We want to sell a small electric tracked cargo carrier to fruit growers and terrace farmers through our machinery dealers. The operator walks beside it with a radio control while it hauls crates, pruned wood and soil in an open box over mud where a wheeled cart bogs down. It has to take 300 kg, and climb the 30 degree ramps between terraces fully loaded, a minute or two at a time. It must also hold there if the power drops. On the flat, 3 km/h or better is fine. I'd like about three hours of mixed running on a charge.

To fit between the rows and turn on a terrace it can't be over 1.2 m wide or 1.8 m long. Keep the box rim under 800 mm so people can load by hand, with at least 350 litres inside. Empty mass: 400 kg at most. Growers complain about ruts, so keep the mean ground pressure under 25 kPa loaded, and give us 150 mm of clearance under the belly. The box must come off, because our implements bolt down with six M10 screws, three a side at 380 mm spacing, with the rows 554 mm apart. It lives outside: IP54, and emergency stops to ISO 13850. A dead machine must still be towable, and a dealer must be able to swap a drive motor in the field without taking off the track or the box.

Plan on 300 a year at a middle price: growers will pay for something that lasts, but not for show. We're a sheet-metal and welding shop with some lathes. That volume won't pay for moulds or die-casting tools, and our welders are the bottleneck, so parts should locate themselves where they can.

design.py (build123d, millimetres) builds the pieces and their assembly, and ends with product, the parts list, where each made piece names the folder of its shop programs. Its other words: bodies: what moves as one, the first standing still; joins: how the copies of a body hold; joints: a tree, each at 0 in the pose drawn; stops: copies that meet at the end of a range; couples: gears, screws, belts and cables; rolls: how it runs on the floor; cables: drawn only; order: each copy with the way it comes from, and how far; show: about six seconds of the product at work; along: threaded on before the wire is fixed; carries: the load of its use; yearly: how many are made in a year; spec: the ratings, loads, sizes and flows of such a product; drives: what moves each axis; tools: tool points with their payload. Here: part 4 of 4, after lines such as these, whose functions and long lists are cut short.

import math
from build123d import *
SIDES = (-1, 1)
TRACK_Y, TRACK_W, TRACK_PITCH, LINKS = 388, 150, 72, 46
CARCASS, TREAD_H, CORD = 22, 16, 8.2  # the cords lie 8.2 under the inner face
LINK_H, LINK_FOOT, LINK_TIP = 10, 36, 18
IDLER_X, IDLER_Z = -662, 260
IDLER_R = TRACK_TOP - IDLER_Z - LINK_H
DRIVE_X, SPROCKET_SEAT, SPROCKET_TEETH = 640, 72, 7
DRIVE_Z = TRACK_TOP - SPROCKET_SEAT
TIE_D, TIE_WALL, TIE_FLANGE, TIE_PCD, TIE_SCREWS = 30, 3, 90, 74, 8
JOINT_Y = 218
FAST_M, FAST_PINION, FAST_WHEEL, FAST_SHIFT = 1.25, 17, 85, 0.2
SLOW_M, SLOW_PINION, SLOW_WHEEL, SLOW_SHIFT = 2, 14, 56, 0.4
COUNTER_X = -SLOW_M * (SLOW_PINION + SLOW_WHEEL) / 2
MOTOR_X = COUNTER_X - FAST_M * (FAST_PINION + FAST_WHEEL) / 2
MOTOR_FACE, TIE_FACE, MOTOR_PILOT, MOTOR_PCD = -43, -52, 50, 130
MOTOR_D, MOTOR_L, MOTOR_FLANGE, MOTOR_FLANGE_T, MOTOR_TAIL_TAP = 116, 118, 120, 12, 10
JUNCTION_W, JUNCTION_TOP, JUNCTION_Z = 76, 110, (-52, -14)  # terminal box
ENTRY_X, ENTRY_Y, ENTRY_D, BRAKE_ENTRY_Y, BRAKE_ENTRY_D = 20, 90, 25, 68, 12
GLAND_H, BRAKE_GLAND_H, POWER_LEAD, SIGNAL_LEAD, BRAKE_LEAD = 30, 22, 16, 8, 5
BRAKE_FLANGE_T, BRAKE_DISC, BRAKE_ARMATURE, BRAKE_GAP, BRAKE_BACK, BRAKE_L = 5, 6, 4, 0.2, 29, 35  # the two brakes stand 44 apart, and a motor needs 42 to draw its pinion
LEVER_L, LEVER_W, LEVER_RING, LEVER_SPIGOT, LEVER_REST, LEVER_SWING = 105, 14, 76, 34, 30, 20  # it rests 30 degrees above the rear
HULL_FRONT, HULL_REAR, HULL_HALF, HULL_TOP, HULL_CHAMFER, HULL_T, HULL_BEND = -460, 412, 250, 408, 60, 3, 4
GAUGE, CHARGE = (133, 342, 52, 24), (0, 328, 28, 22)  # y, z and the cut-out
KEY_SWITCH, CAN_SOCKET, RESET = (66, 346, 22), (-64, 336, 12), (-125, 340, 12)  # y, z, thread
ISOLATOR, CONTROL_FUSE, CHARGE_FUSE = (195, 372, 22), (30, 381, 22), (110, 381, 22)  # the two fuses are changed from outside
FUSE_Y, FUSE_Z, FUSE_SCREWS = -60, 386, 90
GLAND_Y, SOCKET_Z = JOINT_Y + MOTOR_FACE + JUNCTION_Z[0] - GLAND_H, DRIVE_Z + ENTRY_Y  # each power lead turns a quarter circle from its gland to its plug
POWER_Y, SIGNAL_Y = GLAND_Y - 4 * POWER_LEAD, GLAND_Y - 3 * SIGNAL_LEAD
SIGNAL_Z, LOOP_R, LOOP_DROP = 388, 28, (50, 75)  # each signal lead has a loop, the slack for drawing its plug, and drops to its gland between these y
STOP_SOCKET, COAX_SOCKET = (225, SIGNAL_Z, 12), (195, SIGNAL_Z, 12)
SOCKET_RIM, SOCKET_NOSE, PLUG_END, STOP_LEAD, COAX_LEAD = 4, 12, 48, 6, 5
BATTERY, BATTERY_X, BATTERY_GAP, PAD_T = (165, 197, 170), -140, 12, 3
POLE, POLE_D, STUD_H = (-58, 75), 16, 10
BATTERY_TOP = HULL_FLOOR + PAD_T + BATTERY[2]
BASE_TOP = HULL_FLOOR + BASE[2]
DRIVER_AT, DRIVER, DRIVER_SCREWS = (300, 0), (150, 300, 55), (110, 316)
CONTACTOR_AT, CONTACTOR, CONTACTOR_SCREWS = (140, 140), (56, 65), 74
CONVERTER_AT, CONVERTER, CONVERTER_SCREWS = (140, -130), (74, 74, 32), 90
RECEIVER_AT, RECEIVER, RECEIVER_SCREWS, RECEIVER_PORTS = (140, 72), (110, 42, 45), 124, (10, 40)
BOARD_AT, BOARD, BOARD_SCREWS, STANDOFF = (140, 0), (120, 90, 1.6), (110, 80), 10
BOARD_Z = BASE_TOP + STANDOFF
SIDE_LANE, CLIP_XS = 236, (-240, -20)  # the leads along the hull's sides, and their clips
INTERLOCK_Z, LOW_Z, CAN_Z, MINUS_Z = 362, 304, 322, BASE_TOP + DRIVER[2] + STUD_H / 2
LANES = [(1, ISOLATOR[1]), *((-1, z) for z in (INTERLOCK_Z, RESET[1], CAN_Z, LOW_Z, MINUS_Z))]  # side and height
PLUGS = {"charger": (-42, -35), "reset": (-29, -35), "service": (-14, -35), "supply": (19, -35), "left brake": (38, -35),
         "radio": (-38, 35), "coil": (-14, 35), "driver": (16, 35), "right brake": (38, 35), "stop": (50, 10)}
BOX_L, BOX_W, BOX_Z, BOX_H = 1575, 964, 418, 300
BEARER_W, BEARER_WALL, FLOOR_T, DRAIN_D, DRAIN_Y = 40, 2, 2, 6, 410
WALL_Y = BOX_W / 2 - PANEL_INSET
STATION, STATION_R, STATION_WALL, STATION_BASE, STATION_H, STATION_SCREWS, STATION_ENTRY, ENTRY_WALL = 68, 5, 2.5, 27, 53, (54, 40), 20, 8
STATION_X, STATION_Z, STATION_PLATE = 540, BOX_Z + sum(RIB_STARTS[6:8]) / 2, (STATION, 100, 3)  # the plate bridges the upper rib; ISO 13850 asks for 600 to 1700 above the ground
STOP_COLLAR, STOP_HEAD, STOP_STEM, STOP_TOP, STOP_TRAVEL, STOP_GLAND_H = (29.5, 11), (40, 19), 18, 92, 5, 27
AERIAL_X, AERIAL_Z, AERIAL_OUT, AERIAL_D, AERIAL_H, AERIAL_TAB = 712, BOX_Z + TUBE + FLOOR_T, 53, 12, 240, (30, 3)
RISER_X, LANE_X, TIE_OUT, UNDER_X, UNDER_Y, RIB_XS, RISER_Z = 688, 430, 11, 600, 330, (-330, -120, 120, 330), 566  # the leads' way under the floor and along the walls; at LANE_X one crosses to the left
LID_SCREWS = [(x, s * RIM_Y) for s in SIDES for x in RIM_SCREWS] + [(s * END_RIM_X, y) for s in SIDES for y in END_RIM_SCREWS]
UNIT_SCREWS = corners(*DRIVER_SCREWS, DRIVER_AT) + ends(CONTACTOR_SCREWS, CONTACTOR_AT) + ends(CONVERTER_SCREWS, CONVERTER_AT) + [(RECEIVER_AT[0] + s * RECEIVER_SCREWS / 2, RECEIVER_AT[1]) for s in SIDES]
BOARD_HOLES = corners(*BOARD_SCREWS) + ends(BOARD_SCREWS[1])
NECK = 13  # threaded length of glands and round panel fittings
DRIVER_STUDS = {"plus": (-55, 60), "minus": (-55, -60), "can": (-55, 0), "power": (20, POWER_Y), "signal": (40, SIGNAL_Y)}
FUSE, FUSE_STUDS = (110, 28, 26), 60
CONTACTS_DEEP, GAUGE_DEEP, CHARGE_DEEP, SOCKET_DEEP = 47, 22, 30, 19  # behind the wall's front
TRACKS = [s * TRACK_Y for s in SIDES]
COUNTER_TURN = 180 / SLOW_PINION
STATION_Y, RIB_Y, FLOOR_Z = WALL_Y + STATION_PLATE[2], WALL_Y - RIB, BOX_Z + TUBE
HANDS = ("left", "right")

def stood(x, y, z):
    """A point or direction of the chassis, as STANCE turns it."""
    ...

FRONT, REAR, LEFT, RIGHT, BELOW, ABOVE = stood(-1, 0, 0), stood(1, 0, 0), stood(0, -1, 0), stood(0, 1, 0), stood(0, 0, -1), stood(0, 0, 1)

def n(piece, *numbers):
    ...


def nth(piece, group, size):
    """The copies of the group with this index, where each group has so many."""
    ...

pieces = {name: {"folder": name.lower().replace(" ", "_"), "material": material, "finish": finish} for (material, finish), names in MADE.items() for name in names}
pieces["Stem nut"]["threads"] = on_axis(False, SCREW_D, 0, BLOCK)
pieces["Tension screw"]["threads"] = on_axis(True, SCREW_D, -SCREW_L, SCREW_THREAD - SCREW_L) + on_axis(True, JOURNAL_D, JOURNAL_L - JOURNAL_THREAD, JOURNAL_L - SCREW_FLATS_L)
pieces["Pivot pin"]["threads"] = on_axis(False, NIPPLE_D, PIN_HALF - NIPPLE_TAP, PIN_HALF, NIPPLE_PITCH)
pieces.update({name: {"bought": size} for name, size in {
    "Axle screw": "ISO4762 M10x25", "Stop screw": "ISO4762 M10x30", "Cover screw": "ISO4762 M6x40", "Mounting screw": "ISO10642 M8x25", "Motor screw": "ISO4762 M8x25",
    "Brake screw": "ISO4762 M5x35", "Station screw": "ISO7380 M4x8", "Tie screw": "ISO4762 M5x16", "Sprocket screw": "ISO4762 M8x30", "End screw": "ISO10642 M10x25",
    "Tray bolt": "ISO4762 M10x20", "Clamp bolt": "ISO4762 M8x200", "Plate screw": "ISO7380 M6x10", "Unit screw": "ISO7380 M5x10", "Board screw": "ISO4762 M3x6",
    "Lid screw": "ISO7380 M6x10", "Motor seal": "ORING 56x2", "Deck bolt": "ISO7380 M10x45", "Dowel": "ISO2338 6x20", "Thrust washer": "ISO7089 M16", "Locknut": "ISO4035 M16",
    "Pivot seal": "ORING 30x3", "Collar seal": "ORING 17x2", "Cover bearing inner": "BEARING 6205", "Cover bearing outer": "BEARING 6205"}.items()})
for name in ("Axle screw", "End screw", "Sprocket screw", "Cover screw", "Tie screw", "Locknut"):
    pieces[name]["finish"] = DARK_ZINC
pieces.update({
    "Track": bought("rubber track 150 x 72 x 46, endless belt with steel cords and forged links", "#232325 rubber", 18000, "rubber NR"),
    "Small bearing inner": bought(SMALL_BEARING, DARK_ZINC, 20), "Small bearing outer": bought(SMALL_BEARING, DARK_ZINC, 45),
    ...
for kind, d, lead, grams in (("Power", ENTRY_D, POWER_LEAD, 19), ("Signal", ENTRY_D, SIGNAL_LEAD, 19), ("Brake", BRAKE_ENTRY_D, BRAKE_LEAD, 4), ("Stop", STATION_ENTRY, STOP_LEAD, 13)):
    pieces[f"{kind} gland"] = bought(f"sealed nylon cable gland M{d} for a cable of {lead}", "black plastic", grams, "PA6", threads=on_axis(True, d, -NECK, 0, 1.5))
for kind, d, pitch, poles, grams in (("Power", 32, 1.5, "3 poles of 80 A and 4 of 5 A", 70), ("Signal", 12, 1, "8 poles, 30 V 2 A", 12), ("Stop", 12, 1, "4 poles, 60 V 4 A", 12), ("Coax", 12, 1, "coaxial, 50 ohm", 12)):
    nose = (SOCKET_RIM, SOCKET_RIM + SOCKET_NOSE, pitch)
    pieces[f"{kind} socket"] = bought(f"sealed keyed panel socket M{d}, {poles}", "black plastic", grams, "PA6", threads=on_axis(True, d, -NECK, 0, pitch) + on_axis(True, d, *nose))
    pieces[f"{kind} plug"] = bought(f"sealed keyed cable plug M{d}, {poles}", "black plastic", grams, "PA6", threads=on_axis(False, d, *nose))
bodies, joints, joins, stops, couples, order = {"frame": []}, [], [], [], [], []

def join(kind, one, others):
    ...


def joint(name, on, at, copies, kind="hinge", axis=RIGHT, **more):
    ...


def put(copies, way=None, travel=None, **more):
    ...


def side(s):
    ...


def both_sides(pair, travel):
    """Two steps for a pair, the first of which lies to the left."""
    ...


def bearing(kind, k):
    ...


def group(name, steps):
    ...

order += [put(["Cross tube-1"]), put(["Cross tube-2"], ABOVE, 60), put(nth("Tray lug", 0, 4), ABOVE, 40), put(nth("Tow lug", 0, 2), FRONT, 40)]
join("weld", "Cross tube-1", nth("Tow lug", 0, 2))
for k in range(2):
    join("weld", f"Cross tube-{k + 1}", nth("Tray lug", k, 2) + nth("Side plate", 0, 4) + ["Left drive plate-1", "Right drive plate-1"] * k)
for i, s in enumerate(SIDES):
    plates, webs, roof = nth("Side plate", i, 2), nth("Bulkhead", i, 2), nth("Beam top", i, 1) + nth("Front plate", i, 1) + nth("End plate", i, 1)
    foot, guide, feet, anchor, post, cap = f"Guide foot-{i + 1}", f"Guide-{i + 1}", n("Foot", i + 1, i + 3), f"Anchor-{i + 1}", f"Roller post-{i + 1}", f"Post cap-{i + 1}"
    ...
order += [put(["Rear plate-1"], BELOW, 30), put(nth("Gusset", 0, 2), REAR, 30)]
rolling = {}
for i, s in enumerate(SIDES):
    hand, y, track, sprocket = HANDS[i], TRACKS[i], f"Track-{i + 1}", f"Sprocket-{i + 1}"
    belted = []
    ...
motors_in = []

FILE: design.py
for i, s in enumerate(SIDES):
    hand, y, out, inward = HANDS[i], s * JOINT_Y, side(s), side(-s)
    one = lambda *names: [f"{name}-{i + 1}" for name in names]
    case, cover, shaft, counter, rotor = one("Gear case", "Gear cover", "Output shaft", "Countershaft", "Motor rotor")
    keys, shims, first = nth("Shaft key", i, 2), nth("Shim", i, 2), 33 + 2 * i
    joint(f"{hand} sprocket", "frame", (DRIVE_X, TRACKS[i], DRIVE_Z), [shaft, *keys, *nth("Sprocket screw", i, 6), *one("Output gear", "Gear circlip", "Snout bearing inner", "Cover bearing inner", "Sprocket hub", "Sprocket", "End washer", "End screw")])
    joint(f"{hand} countershaft", "frame", (DRIVE_X + COUNTER_X, y, DRIVE_Z), [counter, *shims, *one("Counter gear", "Counter key"), *n("Small bearing inner", first, first + 1)])
    joint(f"{hand} rotor", "frame", (DRIVE_X + MOTOR_X, y, DRIVE_Z), one("Motor rotor", "Brake rotor"))
    release = one("Brake lever", "Brake body")
    joint(f"{hand} brake release", "frame", (DRIVE_X + MOTOR_X, s * (JOINT_Y + MOTOR_FACE - MOTOR_L - BRAKE_BACK), DRIVE_Z), release[:1], range=[-LEVER_SWING, LEVER_SWING], holds_by=release)
    stops += [{"joint": f"{hand} brake release", "at": at, "between": release} for at in (-LEVER_SWING, LEVER_SWING)]
    couples += [{"follows": f"{hand} countershaft", "drive": f"{hand} sprocket", "ratio": -SLOW_WHEEL / SLOW_PINION, "between": one("Countershaft", "Output gear")},
                {"follows": f"{hand} rotor", "drive": f"{hand} countershaft", "ratio": -FAST_WHEEL / FAST_PINION, "between": one("Motor rotor", "Counter gear")}]
    join("press", case, nth("Dowel", i, 2) + one("Shaft seal", "Bore cap", "Snout bearing outer") + n("Small bearing outer", first))  # the case is warmed
    join("press", shaft, one("Snout bearing inner", "Cover bearing inner"))
    join("press", counter, n("Small bearing inner", first, first + 1))
    join("weld", "Tie tube-1", one("Tie flange"))
    output = group(f"{hand} output shaft", [put([shaft]), put(keys[:1], REAR, 15), put(one("Output gear"), inward, 100), put(one("Gear circlip"), inward, 50)])
    layshaft = group(f"{hand} countershaft", [put([counter]), put(one("Counter key"), stood(math.cos(math.radians(COUNTER_TURN)), 0, -s * math.sin(math.radians(COUNTER_TURN))), 10), put(one("Counter gear"), inward, 45),
                                              put(shims[:1], out, 20), put(shims[1:], inward, 20), put(bearing("Small", first + 1), inward, 20)])
    motor = group(f"{hand} motor", [put(one("Motor case", "Motor rotor")), put(one("Power gland", "Signal gland", "Brake gland"), inward, 20),
                                    put(one("Brake flange", "Brake body", "Brake plate", "Brake rotor", "Brake lever"), inward, 40), put(nth("Brake screw", i, 3), inward, 50)])
    # The 6207 is pressed into the case by its outer ring, and the shaft into it against a tube under its inner ring; it then holds the shaft in line for the cover
    # The countershaft is pressed into its 6203 against a tube of 24 that stands in the case's open bore; the cap goes in afterwards, and the drive plate covers it
    gearbox = group(f"{hand} gearbox", [put([case]), put(nth("Dowel", i, 2), inward, 20), put(bearing("Small", first), inward, 50), put(bearing("Snout", i + 1), out, 40), put(one("Snout circlip"), out, 25),
                                        put(output, inward, 210), put(layshaft, inward, 60), put(bearing("Cover", i + 1), inward, 20), put([cover], inward, 50), put(nth("Cover screw", i, 8), inward, 50),
                                        put(one("Shaft seal"), out, 70), put(one("Bore cap"), out, 10), put(one("Plug ring"), out, 10), put(one("Oil plug"), out, 20), put(one("Motor seal"), inward, 10)])
    order += [{"put": gearbox, "path": [stood(0, -s * 145, 0), stood(0, 0, 200)]}, put(nth("Mounting screw", i, 6), out, 35)]
    motors_in += [{"put": motor, "path": [stood(0, -s * 43, 0), stood(0, 0, 200)]}, *({"put": nth("Motor screw", 2 * i + k, 2), "path": [stood(0, -s * 30, 0), stood(0, 0, 150 * s * half)]} for k, half in enumerate(SIDES))]
order += motors_in
tie = group("tie", [put(["Tie tube-1"]), *both_sides(nth("Tie flange", 0, 2), 20)])
order += [put(tie, ABOVE, 120), put(nth("Tie shim", 0, 2), ABOVE, 120), *({"put": nth("Tie screw", 2 * i + k, TIE_SCREWS // 2), "path": [stood(0, -s * 60, 0), stood(0, 0, 8 * s * half), stood(200, 0, 0)]} for i, s in enumerate(SIDES) for k, half in enumerate(SIDES))]
for i, s in enumerate(SIDES):
    wheel = group(f"{HANDS[i]} sprocket", [put(nth("Sprocket hub", i, 1)), put(nth("Sprocket", i, 1), side(-s), 50), put(nth("Sprocket screw", i, 6), side(-s), 40)])
    order += [put(n("Shaft key", 2 * i + 2), REAR, 15), put(wheel, side(s), 70), put(nth("End washer", i, 1), side(s), 20), put(nth("End screw", i, 1), side(s), 35)]
    order.append(put(nth("Track", i, 1), in_place="wound"))  # the endless track is hooked on the sprocket and levered over the drawn-in idler

# Hull: seam-welded outside, stitch-welded inside. On top, the rim bars are seam-welded to the walls and to each other and ground flush, so the gasket seals over its whole width
join("weld", "Tray-1", nth("Tray side", 0, 2) + nth("End rim", 0, 2) + nth("Side rim", 0, 2) + nth("Battery fence", 0, 4) + nth("Tray doubler", 0, 4) + ["Clamp anchor-1"])
for i in range(2):
    join("weld", f"Tray side-{i + 1}", nth("Side rim", i, 1) + nth("Deck pad", i, 3) + n("Tray doubler", 1 + i, 3 + i))
    join("weld", f"Side rim-{i + 1}", nth("End rim", 0, 2))
    join("glue", f"Tray side-{i + 1}", [f"Cable clip-{k + 1}" for k in range(2 * len(LANES)) if LANES[k // 2][0] == SIDES[i]])
join("glue", "Lid-1", ["Gasket-1", *nth("Lid washer", 0, len(LID_SCREWS))])  # so that nothing can drop among the poles
join("glue", "Battery pad-1", ["Battery nest-1"])  # the foam is self-adhesive
join("snap", "Tray-1", ["Battery gauge-1", "Charge socket-1"])
hull = group("hull", [put(["Tray-1"]), put(nth("Battery fence", 0, 4) + nth("Tray doubler", 0, 4), ABOVE, 220), put(["Clamp anchor-1"], BELOW, 20), *both_sides(nth("Tray side", 0, 2), 20), put(nth("Side rim", 0, 2), ABOVE, 20), put(nth("End rim", 0, 2), ABOVE, 20),
                      put(nth("Deck pad", 0, 3), LEFT, 20), put(nth("Deck pad", 1, 3), RIGHT, 20), put(nth("Cable clip", 0, 2), LEFT, 25), put(nth("Cable clip", 0, 2 * len(LANES))[2:], RIGHT, 25),
                      put(["Key switch-1", "Isolator knob-1", "Control fuse-1", "Charge fuse-1", "Reset button-1", "CAN socket-1", "Battery gauge-1", "Charge socket-1"], FRONT, 55),
                      put(nth("Switch nut", 0, 4) + nth("Socket nut", 0, 2), REAR, 50), {"put": ["Key contacts-1", "Isolator contacts-1", "Fuse holder-1"], "path": [stood(60, 0, 0), stood(0, 0, 120)]}, put(nth("Unit screw", 5, 2), FRONT, 20),
                      put([*nth("Vent", 0, 2), *nth("Power socket", 0, 2), *nth("Signal socket", 0, 2), "Stop socket-1", "Coax socket-1"], REAR, 25),
                      {"put": [*nth("Vent nut", 0, 2), *nth("Power nut", 0, 2), *n("Socket nut", 3, 4, 5, 6)], "path": [stood(-60, 0, 0), stood(0, -20, 0), stood(0, 0, 200)]},
                      {"put": ["Equipment plate-1"], "path": [stood(0, 0, 20), stood(-30, 0, 0), stood(0, 0, 200)]}, put(nth("Plate screw", 0, 4), BELOW, 20)])
lid = group("lid", [put(["Lid-1"]), put(["Gasket-1"], BELOW, 20), put(nth("Lid washer", 0, len(LID_SCREWS)), BELOW, 20), put(nth("Vent", 1, 2), ABOVE, 20), put(nth("Vent nut", 1, 2), BELOW, 20)])
order += [put(hull, ABOVE, 220), put(nth("Tray bolt", 0, 4), ABOVE, 220), put(["Motor driver-1", "Contactor-1", "Converter-1", "Receiver-1"], ABOVE, 200), put(nth("Unit screw", 0, len(UNIT_SCREWS)) + nth("Standoff", 0, len(BOARD_HOLES)), ABOVE, 20),
          put(["Control board-1"], ABOVE, 200), put(nth("Board screw", 0, len(BOARD_HOLES)), ABOVE, 20), put(["Battery pad-1"], ABOVE, 200), put(["Battery nest-1"], ABOVE, 200), put(nth("Battery", 0, 4), ABOVE, 200),
          put(["Battery clamp-1"], ABOVE, 30), put(nth("Clamp bolt", 0, 2), ABOVE, 220), put(lid, ABOVE, 20), put(nth("Lid screw", 0, len(LID_SCREWS)), ABOVE, 20), put(nth("Power plug", 0, 2) + nth("Signal plug", 0, 2), REAR, SOCKET_NOSE + 1)]

# Box: tubes MIG-welded, floor and panels stitch-welded
for i in range(2):
    join("weld", f"Side sill-{i + 1}", nth("End sill", 0, 2) + nth("Bearer", 0, 3) + n("Post", 5 + i) + ["Floor-1"])
    join("weld", f"End sill-{i + 1}", n("Post", 7 + 2 * i, 8 + 2 * i) + ["Floor-1"])
    join("weld", f"Side rail-{i + 1}", nth("End rail", 0, 2) + n("Post", 1 + i, 3 + i, 5 + i))
    join("weld", f"End rail-{i + 1}", n("Post", 7 + 2 * i, 8 + 2 * i))
join("weld", "Floor-1", nth("Bearer", 0, 3) + nth("Tie mount", 0, 7))
for k in range(3):
    join("weld", f"Bearer-{k + 1}", n("Bearer sleeve", k + 1, k + 4))
join("weld", "Side panel-3", ["Stop plate-2", "Aerial tab-1", *n("Tie mount", 8, 9)])
join("weld", "Side panel-1", ["Stop plate-1", *n("Tie mount", 11, 12)])
join("weld", "Side panel-2", n("Tie mount", 10, 13, 14))
for panel, posts in zip(nth("Side panel", 0, 4) + nth("End panel", 0, 6), ((1, 5), (5, 3), (4, 6), (6, 2), (2, 8), (8, 7), (7, 1), (3, 9), (9, 10), (10, 4))):
    join("weld", panel, n("Post", *posts) + ["Floor-1"])
cargo = group("box", [put(["Side sill-1"]), put(["End sill-1", "End sill-2"], ABOVE, 40), put(["Side sill-2"], ABOVE, 40), put(nth("Bearer", 0, 3), ABOVE, 40), put(nth("Bearer sleeve", 0, 6), ABOVE, 40), put(["Floor-1"], ABOVE, 20), put(nth("Post", 0, 10), ABOVE, 40),
                      put(nth("Side rail", 0, 2), ABOVE, 40), put(nth("End rail", 0, 2), ABOVE, 40), put(nth("Side panel", 0, 2), LEFT, 30), put(nth("Side panel", 1, 2), RIGHT, 30), put(nth("End panel", 0, 3), FRONT, 30), put(nth("End panel", 1, 3), REAR, 30),
                      put(nth("Tie mount", 0, 7), BELOW, 30), put(["Stop plate-2", "Aerial tab-1", *n("Tie mount", 8, 9)], RIGHT, 30), put(["Stop plate-1", *n("Tie mount", 10, 11, 12, 13, 14)], LEFT, 30)])
order += [put(cargo, ABOVE, 60), put(nth("Deck bolt", 0, 6), ABOVE, 60), put(["Aerial-1"], ABOVE, 20), put(["Aerial nut-1"], BELOW, 20)]
for k, (end, s) in enumerate(zip(("front", "rear"), SIDES)):
    head, contacts = f"Stop button-{k + 1}", f"Stop contacts-{k + 1}"
    joint(f"{end} stop", "frame", (s * STATION_X, s * (STATION_Y + STOP_TOP), STATION_Z), [head], "slide", side(-s), range=[0, STOP_TRAVEL], holds_by=[head, contacts])
    order += [put(nth("Stop box", k, 1), side(s), 30), put(nth("Station screw", k, 4), side(s), 40), put([f"Stop lid-{k + 1}", contacts, head], side(s), 30)]
order += [put(["Blanking plug-1", "Stop gland-2"], FRONT, 20), put(n("Stop gland", 1, 3), REAR, 20), put(["Stop plug-1", "Coax plug-1"], REAR, 20)]


def cable(d, colour, *way, bend=4):
    """A lead through the corners of its way, each rounded to so many diameters."""
    corners = [Vector(p) for p in way]
    runs = [(b - a).normalized() for a, b in zip(corners, corners[1:])]
    through = [(corners[0], runs[0])]
    for corner, before, after in zip(corners[1:], runs, runs[1:]):
        reach = bend * d * math.tan(math.radians(before.get_angle(after)) / 2)
        through += [(corner - before * reach, before), (corner + after * reach, after)]
    through.append((corners[-1], runs[-1]))
    through = [point for point, before in zip(through, [None, *through]) if not before or (point[0] - before[0]).length > 0.1]
    return {"d": d, "finish": f"{colour} rubber", "through": [["frame", stood(*(round(v, 1) for v in p)), stood(*(round(v, 3) for v in run))] for p, run in through]}


def pole(end, y, dx=0.0, dy=0.0):
    """The lug on a battery's pole; end is -1 for the front pair."""
    return (BATTERY_X + end * ((BATTERY[0] + BATTERY_GAP) / 2 - POLE[0]) + dx * POLE_D / 2, y + dy * POLE_D / 2, LUG_Z)


def plug(name, z):
    """The drop from this height into a socket of the control board."""
    x, y = (a + b for a, b in zip(BOARD_AT, PLUGS[name]))
    return (x, y, z), (x, y, BOARD_Z + BOARD[2])


def stud(name, z, s=1):
    """The drop from this height onto a terminal of the driver."""
    x, y = DRIVER_AT[0] + DRIVER_STUDS[name][0], s * DRIVER_STUDS[name][1]
    return (x, y, z), (x, y, DRIVER_TOP + STUD_H)


def panel(unit, deep, dy=0.0, dz=0.0, short=0.0):
    """From the back of a fitting in the front wall to the lane behind it."""
    return (HULL_FRONT + deep, unit[0] + dy, unit[1] + dz), (PANEL_LANE - short, unit[0] + dy, unit[1] + dz)


def home(start, z, name):
    """From the front wall along the left of the batteries to the control board."""
    return *start, (PANEL_LANE, -SIDE_LANE, z), (plug(name, z)[0][0], -SIDE_LANE, z), *plug(name, z)


def port(k, z):
    """The drop from this height onto a plug of the receiver."""
    x, y = RECEIVER_AT[0] + RECEIVER_PORTS[k], RECEIVER_AT[1]
    return (x, y, z), (x, y, BASE_TOP + RECEIVER[2] + STUD_H)


def signal_loop(s):
    """From a motor's signal plug three quarters of a turn round, over the power lead, and under itself into the gland."""
    near, far, inner = MOTOR_AXIS - ENTRY_X, MOTOR_AXIS - ENTRY_X + 2 * LOOP_R, SIGNAL_Y - 2 * LOOP_R
    high = [(x, s * y, SIGNAL_Z) for x, y in ((LEAD_X, SIGNAL_Y), (far, SIGNAL_Y), (far, inner), (near, inner), (near, LOOP_DROP[0]))]
    return *high, (near, s * LOOP_DROP[1], SOCKET_Z), (near, s * GLAND_Y, SOCKET_Z)


def to_wall(socket, x, y):
    """From a plug on the hull, under the floor and the right sill, to the foot of a rise at x, y."""
    (lane, z, _), high, low = socket, FLOOR_Z - TIE_OUT, BOX_Z - 4
    return (LEAD_X, lane, z), (LEAD_X + 30, lane, z), (LEAD_X + 80, lane, high), (x, lane, high), (x, UNDER_Y + 40, high), (x, UNDER_Y + 85, low), (x, y, low)


LUG_Z, MID_Z, PANEL_LANE = BATTERY_TOP + 6, 340, -360
INNER_POLE, OUTER_POLE = ((BATTERY[1] + BATTERY_GAP) / 2 + s * POLE[1] for s in SIDES)
DRIVER_TOP, CONVERTER_TOP, CONTACTOR_TOP = BASE_TOP + DRIVER[2], BASE_TOP + CONVERTER[2], BASE_TOP + CONTACTOR[1] + STUD_H
FUSE_IN, FUSE_OUT = (panel((FUSE_Y, FUSE_Z), HULL_T + FUSE[2] + STUD_H, s * FUSE_STUDS / 2) for s in SIDES)
CONTACTOR_IN, CONTACTOR_OUT = ((CONTACTOR_AT[0] + s * CONTACTOR[0] / 4, CONTACTOR_AT[1]) for s in SIDES)
CONVERTER_IN, CONVERTER_RETURN = ((CONVERTER_AT[0] + s * 25, CONVERTER_AT[1] - 18) for s in SIDES)
MINUS = stud("minus", MINUS_Z)[0]
MOTOR_AXIS, MOTOR_Y = DRIVE_X + MOTOR_X, JOINT_Y + MOTOR_FACE
SOCKET_X, LEAD_X, CORES_Z = HULL_REAR - SOCKET_DEEP, HULL_REAR + PLUG_END, SOCKET_Z + 11
ENTRY_OUT, ENTRY_END = STATION_Y + STATION_BASE / 2, STATION / 2 + STOP_GLAND_H
ALONG_RIB = [(STATION_X - ENTRY_END, ENTRY_OUT), (STATION_X - ENTRY_END - 15, ENTRY_OUT), (RIB_XS[-1] + 60, RIB_Y + TIE_OUT), (60, RIB_Y + TIE_OUT), (25, BOX_W / 2 + STOP_LEAD)]
UNDER_SILL = [(WALL_Y + TIE_OUT, STATION_Z), (WALL_Y + TIE_OUT, BOX_Z - 4), (UNDER_Y + 85, BOX_Z - 4), (UNDER_Y + 40, FLOOR_Z - TIE_OUT)]  # y and z, from the wall to the floor's underside

# Rails, leads and what they reach; the pack floats against the frame
#   48 V, 85 A rated, 150 A peak, 25 mm2: four blocks in series, 150 A fuse, isolator, contactor, driver, and back to the pack.
#     Downhill the motors brake into the pack, and the driver slows the machine so as to return 13 A at most, at no more than 58 V.
#   Motors, 80 A peak each: 3 x 10 mm2 from the driver's two outputs. Hall sensors and winding thermistors: 8 cores, 5 V from the driver.
#     Each power lead has four more cores, from the board to the brake's coil and release switch.
#   48 V, 2.5 A, 1.5 mm2: isolator, 5 A fuse, key switch, converter and gauge. Charging, 10 A, 2.5 mm2: socket, 15 A fuse, isolator, main fuse, pack.
#     Its gas needs 12 cm2 each way (IEC 62485-2): two vents low in the rear wall and two in the lid, over the pack, have 14.
#   24 V, 2.4 A of 5: converter, control board (3 A resettable fuse), receiver, and the stop loop to the contactor's coil (0.2 A) and the two brakes (1 A each),
#     which the board switches on their low side. In the loop lie both stop stations, the receiver's stop relays (open on the transmitter's stop or after
#     half a second without signal), both release switches and the charge socket's contact. Any of them opens the contactor and drops the brakes,
#     whatever the controller does; the reset button lets the board start again.
#   5 V, 0.5 A, made on the board: its controller. CAN joins board, receiver, driver and the service socket.
# Motor, brake, coil, supply, switch and CAN cables have several cores in one sheath; inside the hull they end at their lugs and sockets without a plug drawn
cables = [
    *(cable(9, "black", pole(end, -INNER_POLE, dy=1), pole(end, INNER_POLE, dy=-1)) for end in SIDES),
    cable(9, "black", pole(-1, OUTER_POLE, 1), pole(1, OUTER_POLE, -1)),
    cable(9, "red", pole(-1, -OUTER_POLE, -1), (PANEL_LANE + 35, -OUTER_POLE, LUG_Z), (PANEL_LANE - 25, *FUSE_IN[1][1:]), FUSE_IN[0]),
    cable(9, "red", *FUSE_OUT, *panel(ISOLATOR, CONTACTS_DEEP, -12, 10)[::-1]),
    cable(9, "red", *panel(ISOLATOR, CONTACTS_DEEP, 12), (PANEL_LANE + 60, SIDE_LANE, ISOLATOR[1]), (CONTACTOR_IN[0], SIDE_LANE, ISOLATOR[1]), (*CONTACTOR_IN, ISOLATOR[1]), (*CONTACTOR_IN, CONTACTOR_TOP)),
    cable(9, "red", (*CONTACTOR_OUT, CONTACTOR_TOP), (*CONTACTOR_OUT, MID_Z), *stud("plus", MID_Z)),
    cable(9, "black", pole(1, -OUTER_POLE, 1), pole(1, -OUTER_POLE, 10), *stud("minus", LUG_Z)),
    *(cable(d, colour, *stud(name, z, s)[::-1], (SOCKET_X, s * y, z), bend=3.5)
      for d, colour, name, y, z in ((POWER_LEAD, "black", "power", POWER_Y, SOCKET_Z), (SIGNAL_LEAD, "grey", "signal", SIGNAL_Y, SIGNAL_Z)) for s in SIDES),
    *(cable(POWER_LEAD, "black", (LEAD_X, s * POWER_Y, SOCKET_Z), *[(MOTOR_AXIS + ENTRY_X, s * y, SOCKET_Z) for y in (POWER_Y, GLAND_Y)]) for s in SIDES),
    *(cable(SIGNAL_LEAD, "grey", *signal_loop(s), bend=LOOP_R / SIGNAL_LEAD) for s in SIDES),
    *(cable(BRAKE_LEAD, "grey", *plug(f"{hand} brake", CORES_Z)[::-1], (SOCKET_X, PLUGS[f"{hand} brake"][1], CORES_Z)) for hand in HANDS),
    *(cable(BRAKE_LEAD, "grey", *[(MOTOR_AXIS, s * (MOTOR_Y + z), DRIVE_Z + BRAKE_ENTRY_Y) for z in (JUNCTION_Z[0] - BRAKE_GLAND_H, -MOTOR_L - BRAKE_FLANGE_T - 1)]) for s in SIDES),
    cable(3, "red", *panel(ISOLATOR, CONTACTS_DEEP, 16, -16, 15), (PANEL_LANE - 15, CHARGE_FUSE[0], ISOLATOR[1] - 16), *panel(CONTROL_FUSE, CONTACTS_DEEP, 5, 0, 15)[::-1]),
    cable(3, "red", *panel(CONTROL_FUSE, CONTACTS_DEEP, -5, 0, 30), *panel(KEY_SWITCH, CONTACTS_DEEP, 0, 10, 30)[::-1]),
    cable(3, "red", *panel(KEY_SWITCH, CONTACTS_DEEP, -6, -10, 12), (PANEL_LANE - 12, KEY_SWITCH[0] - 6, LOW_Z), (PANEL_LANE - 12, -SIDE_LANE, LOW_Z), (CONVERTER_IN[0], -SIDE_LANE, LOW_Z), (*CONVERTER_IN, LOW_Z), (*CONVERTER_IN, CONVERTER_TOP)),
    cable(3, "black", (*CONVERTER_RETURN, CONVERTER_TOP), (*CONVERTER_RETURN, MINUS[2]), (MINUS[0], CONVERTER_RETURN[1], MINUS[2]), (MINUS[0], MINUS[1] - 7, MINUS[2])),
    cable(3, "red", *panel(KEY_SWITCH, CONTACTS_DEEP, 6, -10), *panel(GAUGE, GAUGE_DEEP, -12, -6)[::-1]),
    cable(3, "black", *panel(GAUGE, GAUGE_DEEP, 12, 3), (PANEL_LANE + 14, KEY_SWITCH[0], CHARGE[1] - 6), *panel(CHARGE, CHARGE_DEEP, 6, -6)[::-1]),
    cable(4, "red", *panel(CHARGE, CHARGE_DEEP, -6, 4, 22), (PANEL_LANE - 22, CHARGE[0] - 6, CHARGE_FUSE[1] + 6), *panel(CHARGE_FUSE, CONTACTS_DEEP, -4, 6, 22)[::-1]),
    cable(4, "red", *panel(CHARGE_FUSE, CONTACTS_DEEP, 5, 0, 30), *panel(ISOLATOR, CONTACTS_DEEP, 4, -16, 30)[::-1]),
    cable(4, "black", *panel(CHARGE, CHARGE_DEEP, 6, 4), (PANEL_LANE + 30, -50, MINUS[2]), (PANEL_LANE + 30, -SIDE_LANE, MINUS[2]), (MINUS[0] + 30, -SIDE_LANE, MINUS[2]), (MINUS[0] + 30, *MINUS[1:]), (MINUS[0] + 7, *MINUS[1:])),
    cable(5, "grey", (plug("supply", 0)[0][0], CONVERTER_AT[1] + 27, CONVERTER_TOP), (plug("supply", 0)[0][0], CONVERTER_AT[1] + 27, LOW_Z), *plug("supply", LOW_Z)),
    cable(4, "yellow", *home((*panel(CHARGE, CHARGE_DEEP, -6, -6, 12), (PANEL_LANE - 12, -40, INTERLOCK_Z)), INTERLOCK_Z, "charger")),
    cable(4, "grey", *home(panel(RESET, SOCKET_DEEP), RESET[1], "reset")),
    cable(5, "violet", *home(panel(CAN_SOCKET, SOCKET_DEEP, 0, -2), CAN_Z, "service")),
    cable(5, "violet", *plug("driver", LOW_Z + 10)[::-1], *stud("can", LOW_Z + 10)),
    cable(4, "grey", *plug("coil", DRIVER_TOP)[::-1], (plug("coil", 0)[0][0], CONTACTOR_AT[1] - 24, DRIVER_TOP)),
    cable(6, "yellow", *plug("radio", CAN_Z)[::-1], *port(0, CAN_Z)),
    cable(COAX_LEAD, "black", *port(1, INTERLOCK_Z)[::-1], (SOCKET_X - 80, COAX_SOCKET[0], INTERLOCK_Z), (SOCKET_X - 20, *COAX_SOCKET[:2]), (SOCKET_X, *COAX_SOCKET[:2])),
    cable(COAX_LEAD, "black", *to_wall(COAX_SOCKET, AERIAL_X, WALL_Y + AERIAL_OUT), (AERIAL_X, WALL_Y + AERIAL_OUT, AERIAL_Z + AERIAL_TAB[1] - NECK)),
    cable(STOP_LEAD, "yellow", *plug("stop", STOP_SOCKET[1] + 6)[::-1], (plug("stop", 0)[0][0], STOP_SOCKET[0] - 20, STOP_SOCKET[1] + 6), (SOCKET_X - 60, *STOP_SOCKET[:2]), (SOCKET_X, *STOP_SOCKET[:2])),
    cable(STOP_LEAD, "black", *to_wall(STOP_SOCKET, RISER_X, WALL_Y + TIE_OUT), (RISER_X, WALL_Y + TIE_OUT, STATION_Z), (STATION_X + ENTRY_END + 20, ENTRY_OUT, STATION_Z), (STATION_X + ENTRY_END, ENTRY_OUT, STATION_Z)),
    cable(STOP_LEAD, "black", *[(x, y, STATION_Z) for x, y in ALONG_RIB[:2]], *[(LANE_X, y, z) for y, z in UNDER_SILL], *[(LANE_X, -y, z) for y, z in UNDER_SILL[::-1]],
          *[(x, -y, STATION_Z) for x, y in ALONG_RIB[2:]], *[(-x, -y, STATION_Z) for x, y in ALONG_RIB[::-1]]),
]


def driven(mm):
    """The turns of sprockets and rolling wheels that take the chassis this far forward."""
    rounds = {f"{hand} sprocket": SPROCKET_TEETH * TRACK_PITCH for hand in HANDS} | {name: 2 * math.pi * r for name, r in rolling.items()}
    return {"roll": mm, **{name: round(-360 * mm / length, 1) for name, length in rounds.items()}}


RATIO = SLOW_WHEEL / SLOW_PINION * FAST_WHEEL / FAST_PINION
product = {
    "name": "Tracked agricultural cargo chassis",
    "yearly": 300,
    "pieces": pieces,
    "bodies": bodies,
    "joints": joints,
    "joins": joins,
    "stops": stops,
    "couples": couples,
    "drives": [{"joint": f"{hand} sprocket", "by": n("Motor case", i + 1) + n("Motor rotor", i + 1), "rated": 136, "peak": 250, "speed": 2400 * 6 / RATIO, "brake": True} for i, hand in enumerate(HANDS)],
    "rolls": {"along": FRONT, "wheels": []},
    "tools": [{"on": "Floor-1", "at": [0, 0, FLOOR_Z + FLOOR_T], "payload_kg": 300}],
    "carries": [{"on": ["Floor-1"], "newtons": 2950}],
    "cables": cables,
    "order": order,
    "show": [{"move": driven(1000), "seconds": 2}, {"move": driven(-500), "seconds": 2.5}, {"move": driven(0), "seconds": 1.5}],
    "spec": {"grams": 325000,
             "size": [2 * (STATION_Y + STOP_TOP), BOX_L / 2 - IDLER_X + IDLER_R + LINK_H + CARCASS + TREAD_H, BOX_Z + BOX_H], "volts": 48, "watts": 3600, "ip": 54,
             "loads": [{"joint": "left sprocket", "newton_metres": 250}, {"on": "Idler-1", "newtons": 6500, "way": REAR, "at": stood(IDLER_X - IDLER_R, -TRACK_Y, IDLER_Z)}]},
}
